**Background**

Cell-culture and chemistry laboratories sterilise small batches of buffer and medium by filtering them straight into a storage bottle. They need a single-use, sterile vacuum filter that sits on top of the bottle. Liquid is poured in from above, and a laboratory pump draws it through a filter into the bottle. About 500,000 units a year are needed.

**Goals**

- Take 150 mL in one filling, with at least 5 mm of free wall above the top mark. Show volume from 50 mL in 10 mL steps, within 5%.
- Hold back bacteria (sterilising grade), and pass 150 mL of water within 40 s.
- Leave no more than 2 mL of space under the filter.
- Keep dust out of the liquid during filtration. The cover lifts with less than 1 N.
- Keep dust out of the filtrate when air returns, even with the hose connection removed.
- Let the hose be led off 30° to either side without turning the unit on the bottle.
- Let the hose connection be pulled off by hand with less than 40 N. It stays on under a 5 N pull.

**Constraints**

- Bottle: GL45 neck to DIN 168, cap thread 45.3 x 4 mm, neck bore 30 mm, 24 mm from lip to shoulder. Closing torque at most 1.5 N m.
- Pump: 0.7 bar below room pressure. Hoses: 6, 8 and 10 mm bore.
- A 10 N sideways tug on the hose breaks nothing.
- Height at most 105 mm and body width at most 100 mm. The hose connection reaches at most 85 mm from the axis.
- Mass at most 60 g.
- Aqueous liquids only; no glue or metal touches the sample.
- Sterilised by radiation in its bag, to one in a million. Stored at -20 to +50 °C. Never cleaned or autoclaved.

---

## How much filter 150 mL needs

Filtering 150 mL in 40 s means 225 mL/min. I choose a bought polyethersulfone (PES) disc with 0.22 µm pores, which wets in water. I take its flow as 19 mL/min per cm² at 0.7 bar, an estimate still to be tested.

The disc needs a rim about 3 mm wide for its seal. A 40 mm disc then opens over 34 mm, or 9.1 cm², and takes 52 s: too slow. A 50 mm disc opens over 44 mm, or 15.2 cm², and takes about 31 s. A 70 mm disc would be faster still, but with the same floor depth the space beneath it doubles, to about 3.3 mL before any supports fill part of it, and the limit is 2 mL. I take the 50 mm disc.

The vacuum presses on it with 0.07 MPa x 1,520 mm² = 106 N.

## Fitting the liquid under 105 mm

The disc ends up 40.6 mm above the unit's lower edge, because the thread and the air port lie below it. A straight cup of 48 mm bore would need 83 mm of liquid height above that, about 124 mm before any free wall. So the funnel flares at 9.5° to a rim of 82.6 mm, and steps in twice toward its foot. It holds about 191 mL to the brim, which puts the 150 mL mark 8.4 mm below the rim. The floor falls nearly 12° toward the disc.

Funnel and lid are clear polystyrene, about 1.2 mm thick. At 2 mm they would go from about 26 g to 43 g and take the unit past 60 g.

## Carrying a disc 0.12 mm thick

A porous pad could support the disc. One 2 mm thick and half void would soak up 1.5 mL, on top of the dish that collects the filtrate. Ribs moulded into the collar hold nothing.

There are 64 ribs in five lengths, so that new ones start wherever the gaps widen. The gaps stay within about 2 mm, and the 0.4 mm crests are rounded so that they don't cut the disc. They cover 0.4 x 898 = 359 mm², under a quarter of the open area. If no water passed there, the 11.6 cm² left would take 41 s, so the flow must be tested with the disc on its ribs; above 40 s, a faster disc is needed. The floor between them drops from 0.6 mm below the disc at the edge to 1.7 mm at a 7 mm drain. Ribs cross the drain and leave 16 mm² open.

The disc's rim is heat-sealed to a flat seat. The funnel's lip stands 0.2 mm above the disc and never bears on it, so the seal doesn't depend on how deep the funnel is welded.

## Drawing air out without drawing liquid

The bottle's neck fills the threaded skirt, so the air port can't go there. I put a narrower neck above the skirt, with a ring-shaped chamber round a central spout. Air rises between the 16.5 mm spout and the 30 mm bottle bore, then leaves through a side tube. The spout ends 9.8 mm below the tube's axis, so drops fall away from the air opening. The air passage is nowhere under 3.5 mm.

A bought cotton plug, 5 x 8 mm, sits in the side tube against a step. In the removable elbow it would leave with the elbow and let room dust in. Here it stays with the bottle, if its squeeze holds it against the pump's pull.

## Closing on the bottle

A flat gasket squeezed over the whole lip needs a lot of force: each millimetre of width adds 121 mm² of contact. A bead 0.8 mm wide in the roof touches only 97 mm². It sinks 0.35 mm into a 1.5 mm silicone ring of 40 Shore A, a squeeze of 23%, with an estimated 100 N. With friction taken as 0.3, which dry silicone can exceed, the torque is 100 x 0.3 x (19 + 22) = 1,230 N mm, plus 64 N mm to climb the thread.

The skirt stays 4.5 mm clear of the bottle's shoulder, so the gasket is the only stop. Vacuum adds 0.07 x 1,164 = 81 N to the seal.

## A hose port that turns and pulls off

A straight nozzle can swivel without changing where the hose points. An elbow bent 36° leads it 36° to either side after a quarter turn.

The elbow slides onto the side tube, which tapers 1 in 40. With a plain taper, the grip would depend wholly on how hard someone pushed. I add a parallel land 2.8 mm long in the socket's mouth, 0.07 mm tight at its edge when the taper seats. A size error of 0.1 mm moves the seat 4 mm along the tube and leaves that grip unchanged; the socket has at least 4.3 mm of spare depth for it.

Turning the elbow can walk the socket outward, less on a gentle taper. At 1 in 20, with a land 2 mm long, a half turn from one side to the other could walk it 1.4 mm and leave (0.6 / 2)² = 9% of the grip, or 2 to 3 N. At 1 in 40 it walks 0.7 mm and leaves (2.1 / 2.8)² = 56%, an estimated 13 N or more.

The nozzle has three tapered steps: 6.1 to 6.9, 9.0 to 9.8 and 11.8 to 12.6 mm. One elbow moulding would need a pin drawn out through the 4 mm tip, leaving 4.3 mm of wall under the largest step, which would sink where the hose seals. Two mouldings let the bore follow the steps with walls near 1.3 mm, at the price of a spin-welded joint. Both are medical-grade polypropylene.

The side tube is weakest at the plug's seat: 7.43 mm outside, 4.53 mm inside, section modulus 35 mm³. A 10 N tug at the nozzle's tip acts on a 46 mm arm, giving 460 / 35 = 13 MPa. ABS yields near 40 MPa, so the collar is ABS rather than brittle polystyrene.

## A cover that lets air in

Under an airtight lid, the 41 mL of air above a full funnel would expand until flow stopped after about 100 mL. The lid therefore lies loose on four pads that keep a 0.4 mm gap. Its skirt hangs 4.9 mm below the rim to keep dust out.

## Making 500,000 a year

All five rigid pieces are injection moulded.

- **Collar:** an unscrewing core forms the inside. Two slides draw along the side tube, so its sealing taper carries no seam. Shoulder and flange slope 3° to release them.
- **Funnel and lid:** two polished halves each. The scale's lines and figures are only 0.1 mm proud, so they strip off the cone.
- **Connector:** two halves and one pin for the socket and knee.
- **Nozzle:** two halves parted at the wide end, away from the hose steps.
- **Gasket:** die-cut from silicone sheet.

## Order of assembly

1. Stand the collar ribs upward, lay in the disc and heat-seal its rim.
2. Lower the funnel's groove over the collar's ring and weld ultrasonically. A 0.35 mm ridge melts until the groove lands on the ring. Test the funnel's weld with air, and the disc's seal on wetted samples, since a dry disc lets air through.
3. Press the gasket past the thread into the roof.
4. Push in the cotton plug.
5. Spin-weld the nozzle to the connector and push the elbow onto the tube.
6. Add the lid, bag and irradiate.

## Check against the brief

- **150 mL, 5 mm free wall:** met, 8.4 mm.
- **Scale within 5%:** met for the lines' heights; about 0.5 mL beneath the lip is uncounted, 1% at the 50 mL mark. A bare line doesn't show a volume, so the long ones carry the figures 50, 100 and 150, 3 mm high, front and back.
- **Sterilising grade:** to be tested.
- **150 mL in 40 s:** to be tested; estimate 31 s, or up to 41 s with the ribs' cover.
- **Space under the filter, 2 mL:** met, under 1.7 mL.
- **Cover under 1 N:** met, about 0.1 N, its weight. Dust exclusion to be tested.
- **Dust in returning air:** the step holds the plug against returning air, but only its squeeze resists the pump, which pulls with up to 0.07 x 17 = 1.2 N. That hold and its retention are to be tested; if it slips, the tube's mouth needs a lip.
- **Hose 30° to either side:** met, 36°.
- **Connection off below 40 N, on at 5 N:** not met after repeated unheld turns; otherwise to be tested, estimate 24 to 33 N, and 13 N or more after a half turn. Turns add up: a full turn can leave (1.4 / 2.8)² = 25%, or 6 N, so the user should hold the socket home while turning it. Unheld, three half turns can leave (0.7 / 2.8)² = 6%, or 2 N: a miss. A push well over 40 N also wedges the taper until it takes more than 40 N to undo. A catch against walking, a limit on the push and the grip left after storage must be worked out.
- **GL45 neck:** met, 4.5 mm above the shoulder.
- **Torque 1.5 N m:** to be tested; estimate 1.3 N m. Friction above 0.35 would break the limit and call for a lower bead.
- **Vacuum of 0.7 bar:** to be tested on the disc and every seal.
- **Hoses of 6, 8 and 10 mm:** met by size; each stretches over its own step.
- **10 N tug:** to be tested on the side tube, the socket and the spin weld; by calculation the side tube sees 13 MPa, without the notch at the plug's step, and the nozzle's tip step 3.3 MPa.
- **Height, width, reach:** met, 92.4, 86.9 and about 77 mm, the last with the elbow turned sideways; a size error that moves the seat 4 mm out makes it 81 mm.
- **Mass:** met, 46 g.
- **No glue or metal at the sample:** met.
- **Radiation and storage:** to be tested; polypropylene turns brittle in the cold and from radiation, so it needs a radiation-stabilised grade. The dose for one in a million must be set from the germs counted on finished units.

Besides the connection's grip, one doubt and two trade-offs remain. Polystyrene and ABS are a doubtful pair to weld, so a trial must find the settings and prove the bond; failing that, the funnel must change to SAN. The thin clear walls can crack under point loads, so the unit is gripped by its skirt. To remove a hose, the user must hold the elbow, or it may come off first.

design.py (build123d, millimetres) builds the pieces and their assembly, and ends with product, the parts list, where each made piece names the folder of its shop programs. Its other words: bodies: what moves as one, the first standing still; joins: how the copies of a body hold; joints: a tree, each at 0 in the pose drawn; holds_by: the pair that keeps a setting, or hand, or load; loose: taken away before the rest moves; order: each copy with the way it comes from, and how far; show: about six seconds of the product at work; comes_out: pulls right out; yearly: how many are made in a year; spec: the ratings, loads, sizes and flows of such a product; turn: leaves its place by turning; unit: two parts of one bought reducer or screw.

FILE: design.py
"""150 mL bottle-top vacuum filter for GL45 bottles."""
from math import cos, degrees, pi, radians, sin, tan

from build123d import *


DRAFT = tan(radians(1))
CORE_ANGLE = 0.6
CORE_DRAFT = tan(radians(CORE_ANGLE))
SLIDE_DRAFT = tan(radians(3))

# Bought filter media
MEMBRANE_D, MEMBRANE_T = 50, 0.12
OPEN_D = 44  # open over 15.2 cm2; outside that the disc is heat-sealed to its seat in a band 2 wide
PLUG_D, PLUG_L = 5, 8

# Collar
COLLAR_WALL = 1.5
THREAD_D, THREAD_PITCH = 45.3, 4  # GL45 cap thread to DIN 168
THREAD_START, THREAD_END = 7.5, 18.5  # a plain bore guides the neck, then two turns seat it
GL45_THREAD = {"male": False, "d": THREAD_D, "pitch": THREAD_PITCH, "from": [0, 0, THREAD_START], "to": [0, 0, THREAD_END]}
LEAD_IN = 0.5
SKIRT_D, SKIRT_H, SKIRT_ROUND = 48.3, 22.5, 2.2
ROOF_Z = 21
SEAL_D, SEAL_W, SEAL_H = 38.5, 0.8, 0.35  # bead over the bottle's lip; sunk right in, it squeezes the gasket 23%
NECK_D, NECK_LEAN = 35, 0.4
FLANGE_D, FLANGE_Z = 52.8, 38.4
TAB_SPAN, TAB_T, TAB_BEVEL = 60.4, 1, 20
TAB_W = 6
SPOUT_D, SPOUT_WALL, SPOUT_Z = 16.5, 1.2, 15
SEAT_D, SEAT_Z = MEMBRANE_D + 0.4, 40.6
RING_Z = 42.5  # raised ring; its top is the weld's face and its stop
RIDGE_ROOT, RIDGE_CREST, RIDGE_H = 0.5, 0.1, 0.35  # energy ridge, drawn as moulded: the weld melts it and spreads it over the ring
DRAIN_D, DISH_RIM, DISH_DEEP = 7, 0.6, 1.7  # floor under the membrane
DRAIN_Z = SEAT_Z - DISH_DEEP
RIB_ROOT, RIB_CREST, RIB_ROUND = 0.9, 0.4, 0.15  # the membrane spans 2 at most between round crests
RIBS, RIB_SETS = 64, [(0, 4, 11), (1.6, 4, 3), (3, 8, 7), (6, 16, 1), (12, 32, 0)]  # inner radius, count, first place
PORT_Z, PORT_D, PORT_BLEND = 24.8, 7.8, 1.2
PORT_TAPER, PORT_END = 1 / 40, 40.8
PORT_BORE, PASSAGE_D = 4.7, 3.9  # the plug is squeezed in the first and lies on the step to the second
PLUG_X = PORT_END - LEAD_IN - PLUG_L
PORT_AXIS = Axis((0, 0, PORT_Z), (1, 0, 0))

# Gasket
GASKET_D, GASKET_BORE, GASKET_T = THREAD_D + 0.3, 32, 1.5  # 40 Shore A: about 100 N sinks the bead

# Funnel, from the underside of its foot
WALL = 1.2
FLARE = tan(radians(9.5))
FOOT_D, FOOT_H, BOWL_Z = 57.2, 3.1, 4  # the bowl's underside rises from the foot to its corner
GROOVE_H, FOOT_PLAY, FLOOR_T = 2.6, 0.2, 1
LIP_W, LIP_LEAN, LIP_GAP = 1, 0.1, 0.2  # the lip covers the membrane's cut edge and never bears on it
LIP_R = SEAT_D / 2 - FOOT_PLAY - LIP_W
STEP_D, STEP_Z, STEP_RISE, STEP_ROUND = 66, 10.3, 1.3, 3
LEDGE_Z = STEP_Z + 0.8  # the step, inside
CUP_D, FUNNEL_H = 82.8, 49.3  # the cone, carried on to the top
RIM_D, RIM_H = 82.6, 3.4
LUG_W, LUG_H = 0.9, 3.2
MARKS_ML, LONG_MARK_ML = range(50, 151, 10), 50
TICK_LONG, TICK_SHORT = 15, 7
TICK_H, TICK_PROUD = 0.35, 0.1  # hairlines engraved in the mould; they strip off the cone
FIGURE_X, FIGURE_PITCH, FIGURE_H = TICK_LONG / 2 + 2, 2.6, 3  # beside the long marks
FIGURES = {  # strokes about the figure's middle: x, y, width, height
    "0": [(-0.7, 0, 0.4, FIGURE_H), (0.7, 0, 0.4, FIGURE_H), (0, 1.3, 1.8, 0.4), (0, -1.3, 1.8, 0.4)],
    "1": [(0, 0, 0.4, FIGURE_H)],
    "5": [(0, 1.3, 1.8, 0.4), (-0.7, 0.65, 0.4, 1.7), (0, 0, 1.8, 0.4), (0.7, -0.65, 0.4, 1.7), (0, -1.3, 1.8, 0.4)],
}
FUNNEL_Z = RING_Z - GROOVE_H
LIP_Z = SEAT_Z + MEMBRANE_T + LIP_GAP - FUNNEL_Z

# Lid, from the edge of its skirt
LID_D, LID_H, BEAD_H = 86.9, 7.4, 2.2
LID_TOP_D, LID_BORE, LID_DRAFT = 85.4, 83.3, tan(radians(3.5))
STACK_D, STACK_W, STACK_H = 84, 1.6, 0.9
DIMPLE_D, DIMPLE_FLAT, DIMPLE_DEEP, DIMPLE_ROUND = 12, 3, 1.5, 4
PIP_D, PIP_H, PIP_ANGLE = 2.6, 0.7, -97.5
PIP_AT = Vector((STACK_D - STACK_W) / 2, 0, LID_H).rotate(Axis.Z, PIP_ANGLE)
LID_RIBS, LID_RIB_ANGLE, LID_RIB_W, LID_RIB_H = 4, 65, 1.2, 3.8
VENT_GAP, PAD_L, LID_PLAY = 0.4, 2, 0.2
CEILING_Z = LID_H - STACK_H - WALL
LID_Z = FUNNEL_Z + FUNNEL_H + VENT_GAP - CEILING_Z

# Hose connector, from the mouth of its socket
CONNECTOR_X = 29.8
SOCKET_D, KNEE_X, BEND = 10.8, 18.8, 36
GRIP = 0.07  # interference of the parallel land in the mouth, which seals and holds; the taper behind it guides and seats
GRIP_L = GRIP / PORT_TAPER  # the land runs out in the taper, so the pin draws without an undercut
KNEE_RAMP, KNEE_WALL = 2, 1.5
KNEE_BORE, KNEE_DROP = 4.4, 0.9  # the passage through the knee lies under the socket's axis

# Hose nozzle, along the leg from the knee
# No slide draws at the bend's angle, so the elbow is two mouldings, spin-welded at its crease
HOSE_STEPS = [(0.8, 12.6, 10.6, 11.8), (11.7, 9.8, 20.9, 9), (22.5, 6.9, 31.5, 6.1)]  # from, diameter, to, diameter
CREASE, ROOT_D, TIP_L = *HOSE_STEPS[0][:2], HOSE_STEPS[-1][2]
NOZZLE_WALL, TIP_BORE = 1.3, 4
SPIGOT_D, SPIGOT_L, SHEAR = ROOT_D - 2 * NOZZLE_WALL, 2.2, 0.24  # shear joint, drawn as moulded: the weld melts its interference
LEG = Plane((KNEE_X, 0, 0), x_dir=(0, 1, 0), z_dir=(cos(radians(BEND)), 0, -sin(radians(BEND))))


def half_section(*corners, plane=Plane.XZ):
    """A closed sketch through corners (x, y) or (x, y, fillet radius)."""
    with BuildSketch(plane) as sketch:
        with BuildLine():
            FilletPolyline([c[:2] for c in corners], radius=[c[2] if c[2:] else 0 for c in corners], close=True)
        make_face()
    return sketch.sketch


def port_r(x):
    """Outside radius of the side tube at x from the collar's axis."""
    return (PORT_D - (x - NECK_D / 2) * PORT_TAPER) / 2


def cup_r(z):
    """Outside radius of the funnel's cone at z above its foot."""
    return CUP_D / 2 - (FUNNEL_H - z) * FLARE


def on_leg(along):
    """The point of the product that lies on the axis of the connector's leg, so far from the knee."""
    return list(LEG.offset(along).origin + Vector(CONNECTOR_X, 0, PORT_Z))


def port_bore():
    """The plug's seat in the side tube, and the air passage from there to the middle of the air chamber."""
    start, seat, passage = (NECK_D + SPOUT_D) / 4, PORT_BORE / 2, PASSAGE_D / 2
    with BuildPart() as bore:
        revolve(half_section(
            (start, 0), (start, passage - (PLUG_X - start) * CORE_DRAFT), (PLUG_X, passage), (PLUG_X, seat - PLUG_L * CORE_DRAFT),
            (PLUG_X + PLUG_L, seat), (PORT_END, PLUG_D / 2 + 0.1), (PORT_END, 0), plane=Plane.XY.offset(PORT_Z)), PORT_AXIS)
    return bore.part


def collar_room():
    """The collar's underside: threaded bore, sealing bead, air chamber, the bore of the spout and the drain."""
    bore, chamber, spout, mouth = THREAD_D / 2, NECK_D / 2 - COLLAR_WALL, SPOUT_D / 2, SPOUT_D / 2 - SPOUT_WALL
    lean, guide = (DRAIN_Z - SPOUT_Z) * CORE_DRAFT, bore + THREAD_START * CORE_DRAFT
    seal_out, seal_in = (SEAL_D + SEAL_W) / 2, (SEAL_D - SEAL_W) / 2

    def under_floor(r):
        return DRAIN_Z - COLLAR_WALL + (DISH_DEEP - DISH_RIM) * (2 * r - DRAIN_D) / (OPEN_D - DRAIN_D)

    with BuildPart() as room:
        revolve(half_section(
            (0, 0), (guide + LEAD_IN, 0), (guide, LEAD_IN), (bore, THREAD_START), (bore, ROOF_Z, SKIRT_ROUND - COLLAR_WALL),
            (seal_out + SEAL_H, ROOF_Z), (seal_out, ROOF_Z - SEAL_H), (seal_in, ROOF_Z - SEAL_H), (seal_in - SEAL_H, ROOF_Z), (chamber, ROOF_Z, 0.5),
            (chamber - NECK_LEAN, under_floor(chamber), 0.7), (spout + lean, under_floor(spout), 0.7),
            (spout, SPOUT_Z, 0.3), (mouth, SPOUT_Z, 0.3), (mouth - lean, under_floor(mouth), 0.7),
            (DRAIN_D / 2 + COLLAR_WALL * DRAFT, under_floor(DRAIN_D / 2), 0.4), (DRAIN_D / 2, DRAIN_Z), (0, DRAIN_Z)), Axis.Z)
    return room.part


def make_collar():
    skirt, neck, flange, ring = SKIRT_D / 2, NECK_D / 2, FLANGE_D / 2, (FLANGE_D + SEAT_D) / 4
    shoulder_z = SKIRT_H + (skirt - neck) * SLIDE_DRAFT
    neck_z = FLANGE_Z - (flange - neck) * SLIDE_DRAFT
    root = neck - COLLAR_WALL
    with BuildPart() as collar:
        # Skirt, neck and flange, with the raised ring, the membrane's seat and the dished floor
        revolve(half_section(
            (0, 0), (skirt, 0), (skirt, SKIRT_H, SKIRT_ROUND), (neck, shoulder_z), (neck - NECK_LEAN, neck_z, 0.5),
            (flange, FLANGE_Z), (flange, RING_Z), (SEAT_D / 2, RING_Z),
            (SEAT_D / 2, SEAT_Z), (OPEN_D / 2, SEAT_Z), (OPEN_D / 2, SEAT_Z - DISH_RIM, 0.3),
            (DRAIN_D / 2, DRAIN_Z), (0, DRAIN_Z)), Axis.Z)
        # Energy ridge for the weld
        revolve(half_section((ring - RIDGE_ROOT / 2, RING_Z), (ring + RIDGE_ROOT / 2, RING_Z),
                             (ring + RIDGE_CREST / 2, RING_Z + RIDGE_H), (ring - RIDGE_CREST / 2, RING_Z + RIDGE_H)), Axis.Z)
        # Tapered side tube, blended into neck and shoulder
        revolve(half_section((root, 0), (root, port_r(root)), (PORT_END, port_r(PORT_END), 0.4), (PORT_END, 0),
                             plane=Plane.XY.offset(PORT_Z)), PORT_AXIS)
        fillet(collar.edges(Select.NEW), PORT_BLEND)
        # The inside and the air passage
        add(collar_room(), mode=Mode.SUBTRACT)
        add(port_bore(), mode=Mode.SUBTRACT)
        # Support ribs of five lengths, level with the seat; the longest cross over the drain
        rib = half_section((-RIB_ROOT / 2, DRAIN_Z), (RIB_ROOT / 2, DRAIN_Z), (RIB_CREST / 2, SEAT_Z, RIB_ROUND),
                           (-RIB_CREST / 2, SEAT_Z, RIB_ROUND), plane=Plane.YZ)
        for inner, count, first in RIB_SETS:
            with PolarLocations(inner, count, first * 360 / RIBS):
                add(extrude(rib, OPEN_D / 2 + 1 - inner, dir=(1, 0, 0), mode=Mode.PRIVATE))
        # Two opposite tabs, bevelled underneath
        with BuildSketch(Plane.XY.offset(FLANGE_Z + TAB_T)):
            RectangleRounded(TAB_SPAN, TAB_W, 1)
            Rectangle(SEAT_D - 2 * COLLAR_WALL, TAB_W, mode=Mode.SUBTRACT)
        extrude(amount=-TAB_T, taper=TAB_BEVEL)
    return collar.part


def funnel_room():
    """The inside of the funnel, from the membrane to the rim."""
    corner_z, ledge_top = BOWL_Z + FLOOR_T, LEDGE_Z + STEP_RISE
    step, inner_round = STEP_D / 2 - WALL, STEP_ROUND - WALL
    with BuildPart() as room:
        revolve(half_section(
            (0, LIP_Z), (LIP_R, LIP_Z), (LIP_R + LIP_LEAN, GROOVE_H + FLOOR_T, 1),
            (step - (STEP_Z - corner_z) * FLARE, corner_z, inner_round), (step + (LEDGE_Z - STEP_Z) * FLARE, LEDGE_Z, 1),
            (cup_r(ledge_top) - WALL, ledge_top, inner_round), (CUP_D / 2 - WALL, FUNNEL_H), (0, FUNNEL_H)), Axis.Z)
    return room.part


def mark_heights():
    """{mL: height above the foot}, from the volume of the inside."""
    brim, top = funnel_room().volume, CUP_D / 2 - WALL
    return {ml: FUNNEL_H - (top - (top**3 - 3 * FLARE * (brim - 1000 * ml) / pi) ** (1 / 3)) / FLARE for ml in MARKS_ML}


def scale_figures(marks):
    """The figures beside the long marks, as seen from the front."""
    with BuildSketch(Plane.XZ) as sketch:
        for ml in range(LONG_MARK_ML, MARKS_ML[-1] + 1, LONG_MARK_ML):
            for place, figure in enumerate(str(ml)):
                for x, y, width, height in FIGURES[figure]:
                    with Locations((FIGURE_X + place * FIGURE_PITCH + x, marks[ml] + y)):
                        Rectangle(width, height)
    return sketch.sketch


def make_funnel():
    marks = mark_heights()
    lip, groove, rim_z = LIP_R + LIP_W, FLANGE_D / 2 + FOOT_PLAY, FUNNEL_H - RIM_H
    with BuildPart() as funnel:
        # Lip, weld groove, foot, bowl, step, cone and rim
        revolve(half_section(
            (0, LIP_Z), (lip - GROOVE_H * DRAFT, LIP_Z, 0.3), (lip, GROOVE_H, 0.15), (groove, GROOVE_H, 0.15), (groove + GROOVE_H * DRAFT, 0, 0.3),
            (FOOT_D / 2 - FOOT_H * DRAFT, 0, 0.7), (FOOT_D / 2, FOOT_H, 0.3), (STEP_D / 2 - (STEP_Z - BOWL_Z) * FLARE, BOWL_Z, STEP_ROUND),
            (STEP_D / 2, STEP_Z), (cup_r(STEP_Z + STEP_RISE), STEP_Z + STEP_RISE, STEP_ROUND), (cup_r(rim_z), rim_z),
            (RIM_D / 2 - RIM_H * DRAFT, rim_z), (RIM_D / 2, FUNNEL_H), (0, FUNNEL_H)), Axis.Z)
        # A small rib under the step, front and back
        lug = half_section((0, STEP_Z), (cup_r(STEP_Z), STEP_Z, 0.5), (cup_r(STEP_Z + LUG_H), STEP_Z + LUG_H), (0, STEP_Z + LUG_H), plane=Plane.YZ)
        extrude([lug.face(), mirror(lug, Plane.XZ, mode=Mode.PRIVATE).face()], LUG_W / 2, both=True)
        # The scale's figures, front and back, cut off just proud of the cone
        figures = scale_figures(marks).faces()
        for side, way in ((0, -1), (180, 1)):
            extrude([face.rotate(Axis.Z, side) for face in figures], CUP_D / 2, dir=(0, way, 0))
        low, high = marks[MARKS_ML[0]] - FIGURE_H, marks[MARKS_ML[-1]] + FIGURE_H
        revolve(half_section((cup_r(low) + TICK_PROUD, low), (CUP_D, low), (CUP_D, high), (cup_r(high) + TICK_PROUD, high)),
                Axis.Z, mode=Mode.SUBTRACT)
        add(funnel_room(), mode=Mode.SUBTRACT)
        # The scale's lines, front and back
        for ml, z in marks.items():
            arc = degrees((TICK_SHORT if ml % LONG_MARK_ML else TICK_LONG) / cup_r(z))
            low, high = z - TICK_H / 2, z + TICK_H / 2
            tick = half_section((cup_r(z) - WALL / 2, z), (cup_r(low), low), (cup_r(z) + TICK_PROUD, z), (cup_r(high), high))
            revolve([tick.face().rotate(Axis.Z, side - arc / 2) for side in (90, 270)], Axis.Z, arc)
    return funnel.part


def make_lid():
    top_z, stack = LID_H - STACK_H, STACK_D / 2
    rib, rib_z, pad_z = RIM_D / 2 + LID_PLAY, CEILING_Z - LID_RIB_H, CEILING_Z - VENT_GAP
    dimple, flat, under = DIMPLE_D / 2, DIMPLE_FLAT / 2, WALL / 6
    with BuildPart() as lid:
        # Top with its dimple and stacking ring, skirt and bead
        revolve(half_section(
            (0, CEILING_Z - DIMPLE_DEEP), (flat + under, CEILING_Z - DIMPLE_DEEP, DIMPLE_ROUND + WALL), (dimple + under, CEILING_Z, DIMPLE_ROUND - WALL),
            (LID_BORE / 2, CEILING_Z, 0.3), (LID_BORE / 2 + CEILING_Z * LID_DRAFT, 0, 0.3), (LID_D / 2, 0),
            (LID_D / 2 - BEAD_H * DRAFT, BEAD_H, 0.3), (LID_TOP_D / 2 + (top_z - BEAD_H) * LID_DRAFT, BEAD_H), (LID_TOP_D / 2, top_z, 0.4),
            (stack + 0.1, top_z), (stack, LID_H), (stack - STACK_W, LID_H), (stack - STACK_W - 0.1, top_z, 0.4),
            (dimple, top_z, DIMPLE_ROUND), (flat, top_z - DIMPLE_DEEP, DIMPLE_ROUND), (0, top_z - DIMPLE_DEEP)), Axis.Z)
        # Centring ribs, each with a pad that holds the vent gap open
        inside = LID_BORE / 2 + WALL / 2
        profile = half_section((rib - PAD_L, CEILING_Z), (rib - PAD_L + VENT_GAP, pad_z), (rib, pad_z),
                               (rib + LID_RIB_H * DRAFT, rib_z + LEAD_IN), (inside, rib_z), (inside, CEILING_Z))
        with PolarLocations(0, LID_RIBS, LID_RIB_ANGLE):
            add(extrude(profile, LID_RIB_W / 2, both=True, mode=Mode.PRIVATE))
        # The gate's domed pip on the ring
        dome = half_section((0, -STACK_H), (PIP_D / 2, -STACK_H), (PIP_D / 2 - 0.1, PIP_H, 1), (0, PIP_H))
        with Locations(PIP_AT):
            add(revolve(dome, Axis.Z, mode=Mode.PRIVATE))
    return lid.part


def socket_bore(under=0):
    """The taper socket, with a land in its mouth and a floor square to the leg, and the passage on through the knee."""
    land, end = LEAD_IN + GRIP_L, KNEE_X + SOCKET_D
    land_r, end_r = (port_r(CONNECTOR_X + x) - under / 2 for x in (land, end))
    with BuildPart() as bore:
        revolve(half_section((0, 0), (0, land_r + LEAD_IN), (LEAD_IN, land_r), (land, land_r), (end, end_r), (end, 0)), Axis.X)
        split(bisect_by=LEG.offset(CREASE - KNEE_WALL), keep=Keep.BOTTOM)
        with BuildSketch(Plane.YZ.offset(KNEE_X / 2)), Locations((0, -KNEE_DROP)):
            Circle(KNEE_BORE / 2)
        extrude(amount=KNEE_X, taper=CORE_ANGLE)
        split(bisect_by=LEG.offset(CREASE + SPIGOT_L), keep=Keep.BOTTOM)
    return bore.part


def make_hose_connector(under=0):
    socket = SOCKET_D / 2
    with BuildPart() as connector:
        # Socket, cut off square to the leg
        revolve(half_section((0, 0), (0, socket, 0.6), (KNEE_X + socket, socket), (KNEE_X + socket, 0), plane=Plane.XY), Axis.X)
        split(bisect_by=LEG.offset(CREASE - KNEE_RAMP), keep=Keep.BOTTOM)
        # Knee, swelling to the crease
        mitre = connector.faces().filter_by(LEG)[0]
        with BuildSketch(LEG.offset(CREASE), mode=Mode.PRIVATE) as root:
            Circle(ROOT_D / 2)
        loft([mitre, root.sketch.face()])
        # Spigot for the nozzle
        with BuildSketch(LEG.offset(CREASE)):
            Circle((SPIGOT_D + SHEAR) / 2)
        extrude(amount=SPIGOT_L)
        chamfer(connector.faces().sort_by(Axis(LEG.origin, LEG.z_dir))[-1].edges(), 0.3)
        add(socket_bore(under), mode=Mode.SUBTRACT)
    return connector.part


def nozzle_bore():
    """The inside of the nozzle: a seat for the spigot, then steps that follow those outside."""
    steps = [(d / 2 - NOZZLE_WALL, s - NOZZLE_WALL / 2, 0.5) for s0, d0, s1, d1 in HOSE_STEPS for s, d in ((s0, d0), (s1, d1))]
    with BuildPart() as bore:
        revolve(half_section((0, CREASE), (SPIGOT_D / 2, CREASE), (SPIGOT_D / 2, CREASE + SPIGOT_L), *steps[1:-1],
                             (TIP_BORE / 2, TIP_L), (0, TIP_L)), Axis.Z)
    return bore.part


def make_hose_nozzle():
    steps = [(d / 2, s, 0.5) for s0, d0, s1, d1 in HOSE_STEPS for s, d in ((s0, d0), (s1, d1))]
    with BuildPart() as nozzle:
        revolve(half_section((0, CREASE), (ROOT_D / 2, CREASE), *steps[1:], (0, TIP_L)), Axis.Z)
        add(nozzle_bore(), mode=Mode.SUBTRACT)
    return nozzle.part


def make_gasket():
    with BuildPart() as gasket:
        with BuildSketch():
            Circle(GASKET_D / 2)
            Circle(GASKET_BORE / 2, mode=Mode.SUBTRACT)
        extrude(amount=GASKET_T)
    return gasket.part


def make_membrane():
    with BuildPart() as membrane:
        Cylinder(MEMBRANE_D / 2, MEMBRANE_T, align=(Align.CENTER, Align.CENTER, Align.MIN))
    return membrane.part


def make_air_plug():
    with BuildPart() as plug:
        Cylinder(PLUG_D / 2, PLUG_L, align=(Align.CENTER, Align.CENTER, Align.MIN))
    return plug.part


if __name__ == "__main__":
    assembly = Compound(children=[
        Location((0, 0, 0)) * make_collar(),  # Collar-1
        Location((0, 0, SEAT_Z)) * make_membrane(),  # Membrane-1
        Location((0, 0, FUNNEL_Z)) * make_funnel(),  # Funnel-1
        Location((0, 0, ROOF_Z - SEAL_H - GASKET_T)) * make_gasket(),  # Gasket-1
        Location((CONNECTOR_X, 0, PORT_Z)) * make_hose_connector(),  # Hose connector-1
        Location((CONNECTOR_X + KNEE_X, 0, PORT_Z), (0, 90 + BEND, 0)) * make_hose_nozzle(),  # Hose nozzle-1
        Location((PLUG_X, 0, PORT_Z), (0, 90, 0)) * make_air_plug(),  # Air plug-1
        Location((0, 0, LID_Z)) * make_lid(),  # Lid-1
    ])

# Use
VACUUM_BAR, LID_LIFT, PULL_OFF = 0.7, 30, 15
SEATED = 720  # degrees from the thread's first catch until the bead is sunk
TOUCHING = SEATED - 360 * SEAL_H / THREAD_PITCH
TAPER = ["Hose connector-1", "Collar-1"]
SKIRT_GRIP = [0, -SKIRT_D / 2, SKIRT_H / 2]
SOCKET_GRIP = [CONNECTOR_X + KNEE_X / 2, -SOCKET_D / 2, PORT_Z]
LID_GRIP = [0, -LID_D / 2, LID_Z + BEAD_H / 2]

product = {
    "name": "150 mL bottle-top vacuum filter",
    "yearly": 500000,
    "pieces": {
        "Collar": {"folder": "collar", "material": "ABS", "finish": "#e23d36 plastic", "threads": [GL45_THREAD]},
        "Funnel": {"folder": "funnel", "material": "PS medical", "finish": "clear"},
        "Lid": {"folder": "lid", "material": "PS medical", "finish": "clear"},
        "Hose connector": {"folder": "hose_connector", "material": "PP medical", "finish": "#d2d1cc plastic"},
        "Hose nozzle": {"folder": "hose_nozzle", "material": "PP medical", "finish": "#d2d1cc plastic"},
        "Gasket": {"folder": "gasket", "material": "silicone", "finish": "white rubber"},
        "Membrane": {"bought": "PES filter membrane disc 50 mm, 0.22 um", "material": "PES", "finish": "white plastic", "grams": 0.08},
        "Air plug": {"bought": "cotton filter plug 5 x 8", "material": "felt", "finish": "white felt", "grams": 0.03},
    },
    "bodies": {"unit": ["Collar-1", "Membrane-1", "Funnel-1", "Gasket-1", "Air plug-1"], "lid": ["Lid-1"],
               "connector": ["Hose connector-1", "Hose nozzle-1"]},
    "joins": [["Membrane-1", "Collar-1", "weld"],  # heat seal: a hot ring melts the seat into the pores of the disc's rim
              ["Funnel-1", "Collar-1", "weld"],  # ultrasonic, ring in groove, down onto the ring's top
              ["Hose nozzle-1", "Hose connector-1", "weld"],  # spun on, down onto the knee's shoulder
              ["Gasket-1", "Collar-1", "press"],  # a light grip; the thread's last turn, drawn plain, keeps it captive
              ["Air plug-1", "Collar-1", "press"]],  # it stays with the bottle when the connector comes off
    "joints": [
        {"name": "lid", "type": "slide", "on": "unit", "moves": "lid", "at": [0, 0, LID_Z], "axis": [0, 0, 1], "range": [0, LID_LIFT], "loose": True},
        # The taper is its own stop: it seats at 0, give or take 4 mm; the land grips for 2.8 mm from there, and the socket is off the tube at 11
        {"name": "connector", "type": "turn-slide", "on": "unit", "moves": "connector", "at": [CONNECTOR_X, 0, PORT_Z], "axis": [1, 0, 0],
         "range": {"slide": [0, PULL_OFF], "turn": [-180, 180]}, "comes_out": True, "holds_by": TAPER},
    ],
    "order": [
        {"put": ["Collar-1"]},
        {"put": ["Membrane-1"], "from": [0, 0, 1], "travel": 15},
        {"put": ["Funnel-1"], "from": [0, 0, 1], "travel": 20},
        {"put": ["Gasket-1"], "from": [0, 0, -1], "travel": 30},
        {"put": ["Air plug-1"], "from": [1, 0, 0], "travel": 15},
        {"group": "elbow", "steps": [{"put": ["Hose connector-1"]}, {"put": ["Hose nozzle-1"], "from": list(LEG.z_dir), "travel": 15}]},
        {"put": ["@elbow"], "from": [1, 0, 0], "travel": 20},
        {"put": ["Lid-1"], "from": [0, 0, 1], "travel": 20},
    ],
    "show": [
        {"move": {"connector.turn": 60}, "seconds": 1},
        {"move": {"connector.turn": 0}, "seconds": 0.8},
        {"move": {"lid": LID_LIFT}, "seconds": 1.3},
        {"move": {"lid": 0}, "seconds": 1.3},
        {"move": {"connector.slide": PULL_OFF}, "seconds": 0.8},
        {"move": {"connector.slide": 0}, "seconds": 0.8},
    ],
    "spec": {
        "size": [119, LID_D, 92.5],
        "grams": 46,
        "mates": [["Collar-1", "GL45 cap"]],
        "wetted": ["Funnel-1", "Membrane-1", "Collar-1", "Gasket-1", "Lid-1"],
        "meets": ["water"],
        "range_c": [-20, 50],
        "bar": VACUUM_BAR,  # here and in the flows it is suction, below the room's pressure
        "loads": [{"on": "Membrane-1", "newtons": round(VACUUM_BAR / 10 * pi * OPEN_D**2 / 4), "way": [0, 0, -1], "at": [0, 0, SEAT_Z]},
                  {"on": "Hose nozzle-1", "newtons": 30, "way": list(-LEG.z_dir), "at": on_leg(TIP_L)}],
        # The ribs divide the drain into openings of 16 mm2 in all
        "flows": [{"of": "water", "bar": VACUUM_BAR, "in": [0, 0, FUNNEL_Z + STEP_Z], "out": [0, 0, SPOUT_Z + 1], "bore": 4},
                  {"of": "air", "bar": VACUUM_BAR, "in": [(SPOUT_D + NECK_D) / 4, 0, ROOF_Z], "out": on_leg(TIP_L - 1), "bore": 3.5}],
        "acts": [
            {"act": "lift", "mate": "bench", "from": 0, "to": 100, "grip": "Collar-1", "at": SKIRT_GRIP, "by": ["weight"],
             "curve": [[0, 0.45], [100, 0.45]], "source": "worked"},
            {"act": "screw cap on", "mate": "GL45 neck", "from": 0, "to": SEATED, "grip": "Collar-1", "at": SKIRT_GRIP,
             "by": ["Gasket-1", "thread friction on the bottle"], "curve": [[0, 10], [TOUCHING, 30], [SEATED, 1200]], "source": "estimated"},
            {"act": "swivel connector", "joint": "connector.turn", "from": 0, "to": 90, "grip": "Hose nozzle-1", "at": on_leg(27),  # 110 N mm on an arm of 16
             "hold": "Collar-1", "by": [TAPER], "curve": [[0, 0], [2, 7], [6, 6], [90, 6]], "source": "worked"},
            {"act": "hose on barb", "mate": "vacuum hose, 8 mm bore", "from": 0, "to": 9, "grip": "Hose nozzle-1", "at": on_leg(5),
             "by": ["stretch of the hose"], "curve": [[0, 0], [2, 12], [9, 25]], "source": "estimated"},
            {"act": "lift lid", "joint": "lid", "from": 0, "to": LID_LIFT, "grip": "Lid-1", "at": LID_GRIP, "hold": "Collar-1",
             "by": [], "curve": [[0, 0.09], [LID_LIFT, 0.09]], "source": "worked"},
            {"act": "put lid back", "joint": "lid", "from": LID_LIFT, "to": 0, "grip": "Lid-1", "at": LID_GRIP, "hold": "Collar-1",
             "by": [], "curve": [[LID_LIFT, -0.09], [0, -0.09]], "source": "worked"},
            {"act": "hose off barb", "mate": "vacuum hose, 8 mm bore", "from": 9, "to": 0, "grip": "Hose nozzle-1", "at": on_leg(5),
             "by": ["stretch of the hose"], "curve": [[9, 0], [8.5, 30], [2, 12], [0, 0]], "source": "estimated"},
            {"act": "pull connector off", "joint": "connector.slide", "from": 0, "to": PULL_OFF, "grip": "Hose connector-1", "at": SOCKET_GRIP,
             "hold": "Collar-1", "by": [TAPER], "curve": [[0, 0], [0.05, 30], [GRIP_L, 0.1], [PULL_OFF, 0]], "source": "worked"},
            {"act": "screw cap off", "mate": "GL45 neck", "from": SEATED, "to": 0, "grip": "Collar-1", "at": SKIRT_GRIP,
             "by": ["Gasket-1", "thread friction on the bottle"], "curve": [[SEATED, 600], [TOUCHING, 30], [0, 10]], "source": "estimated"},
        ],
    },
}
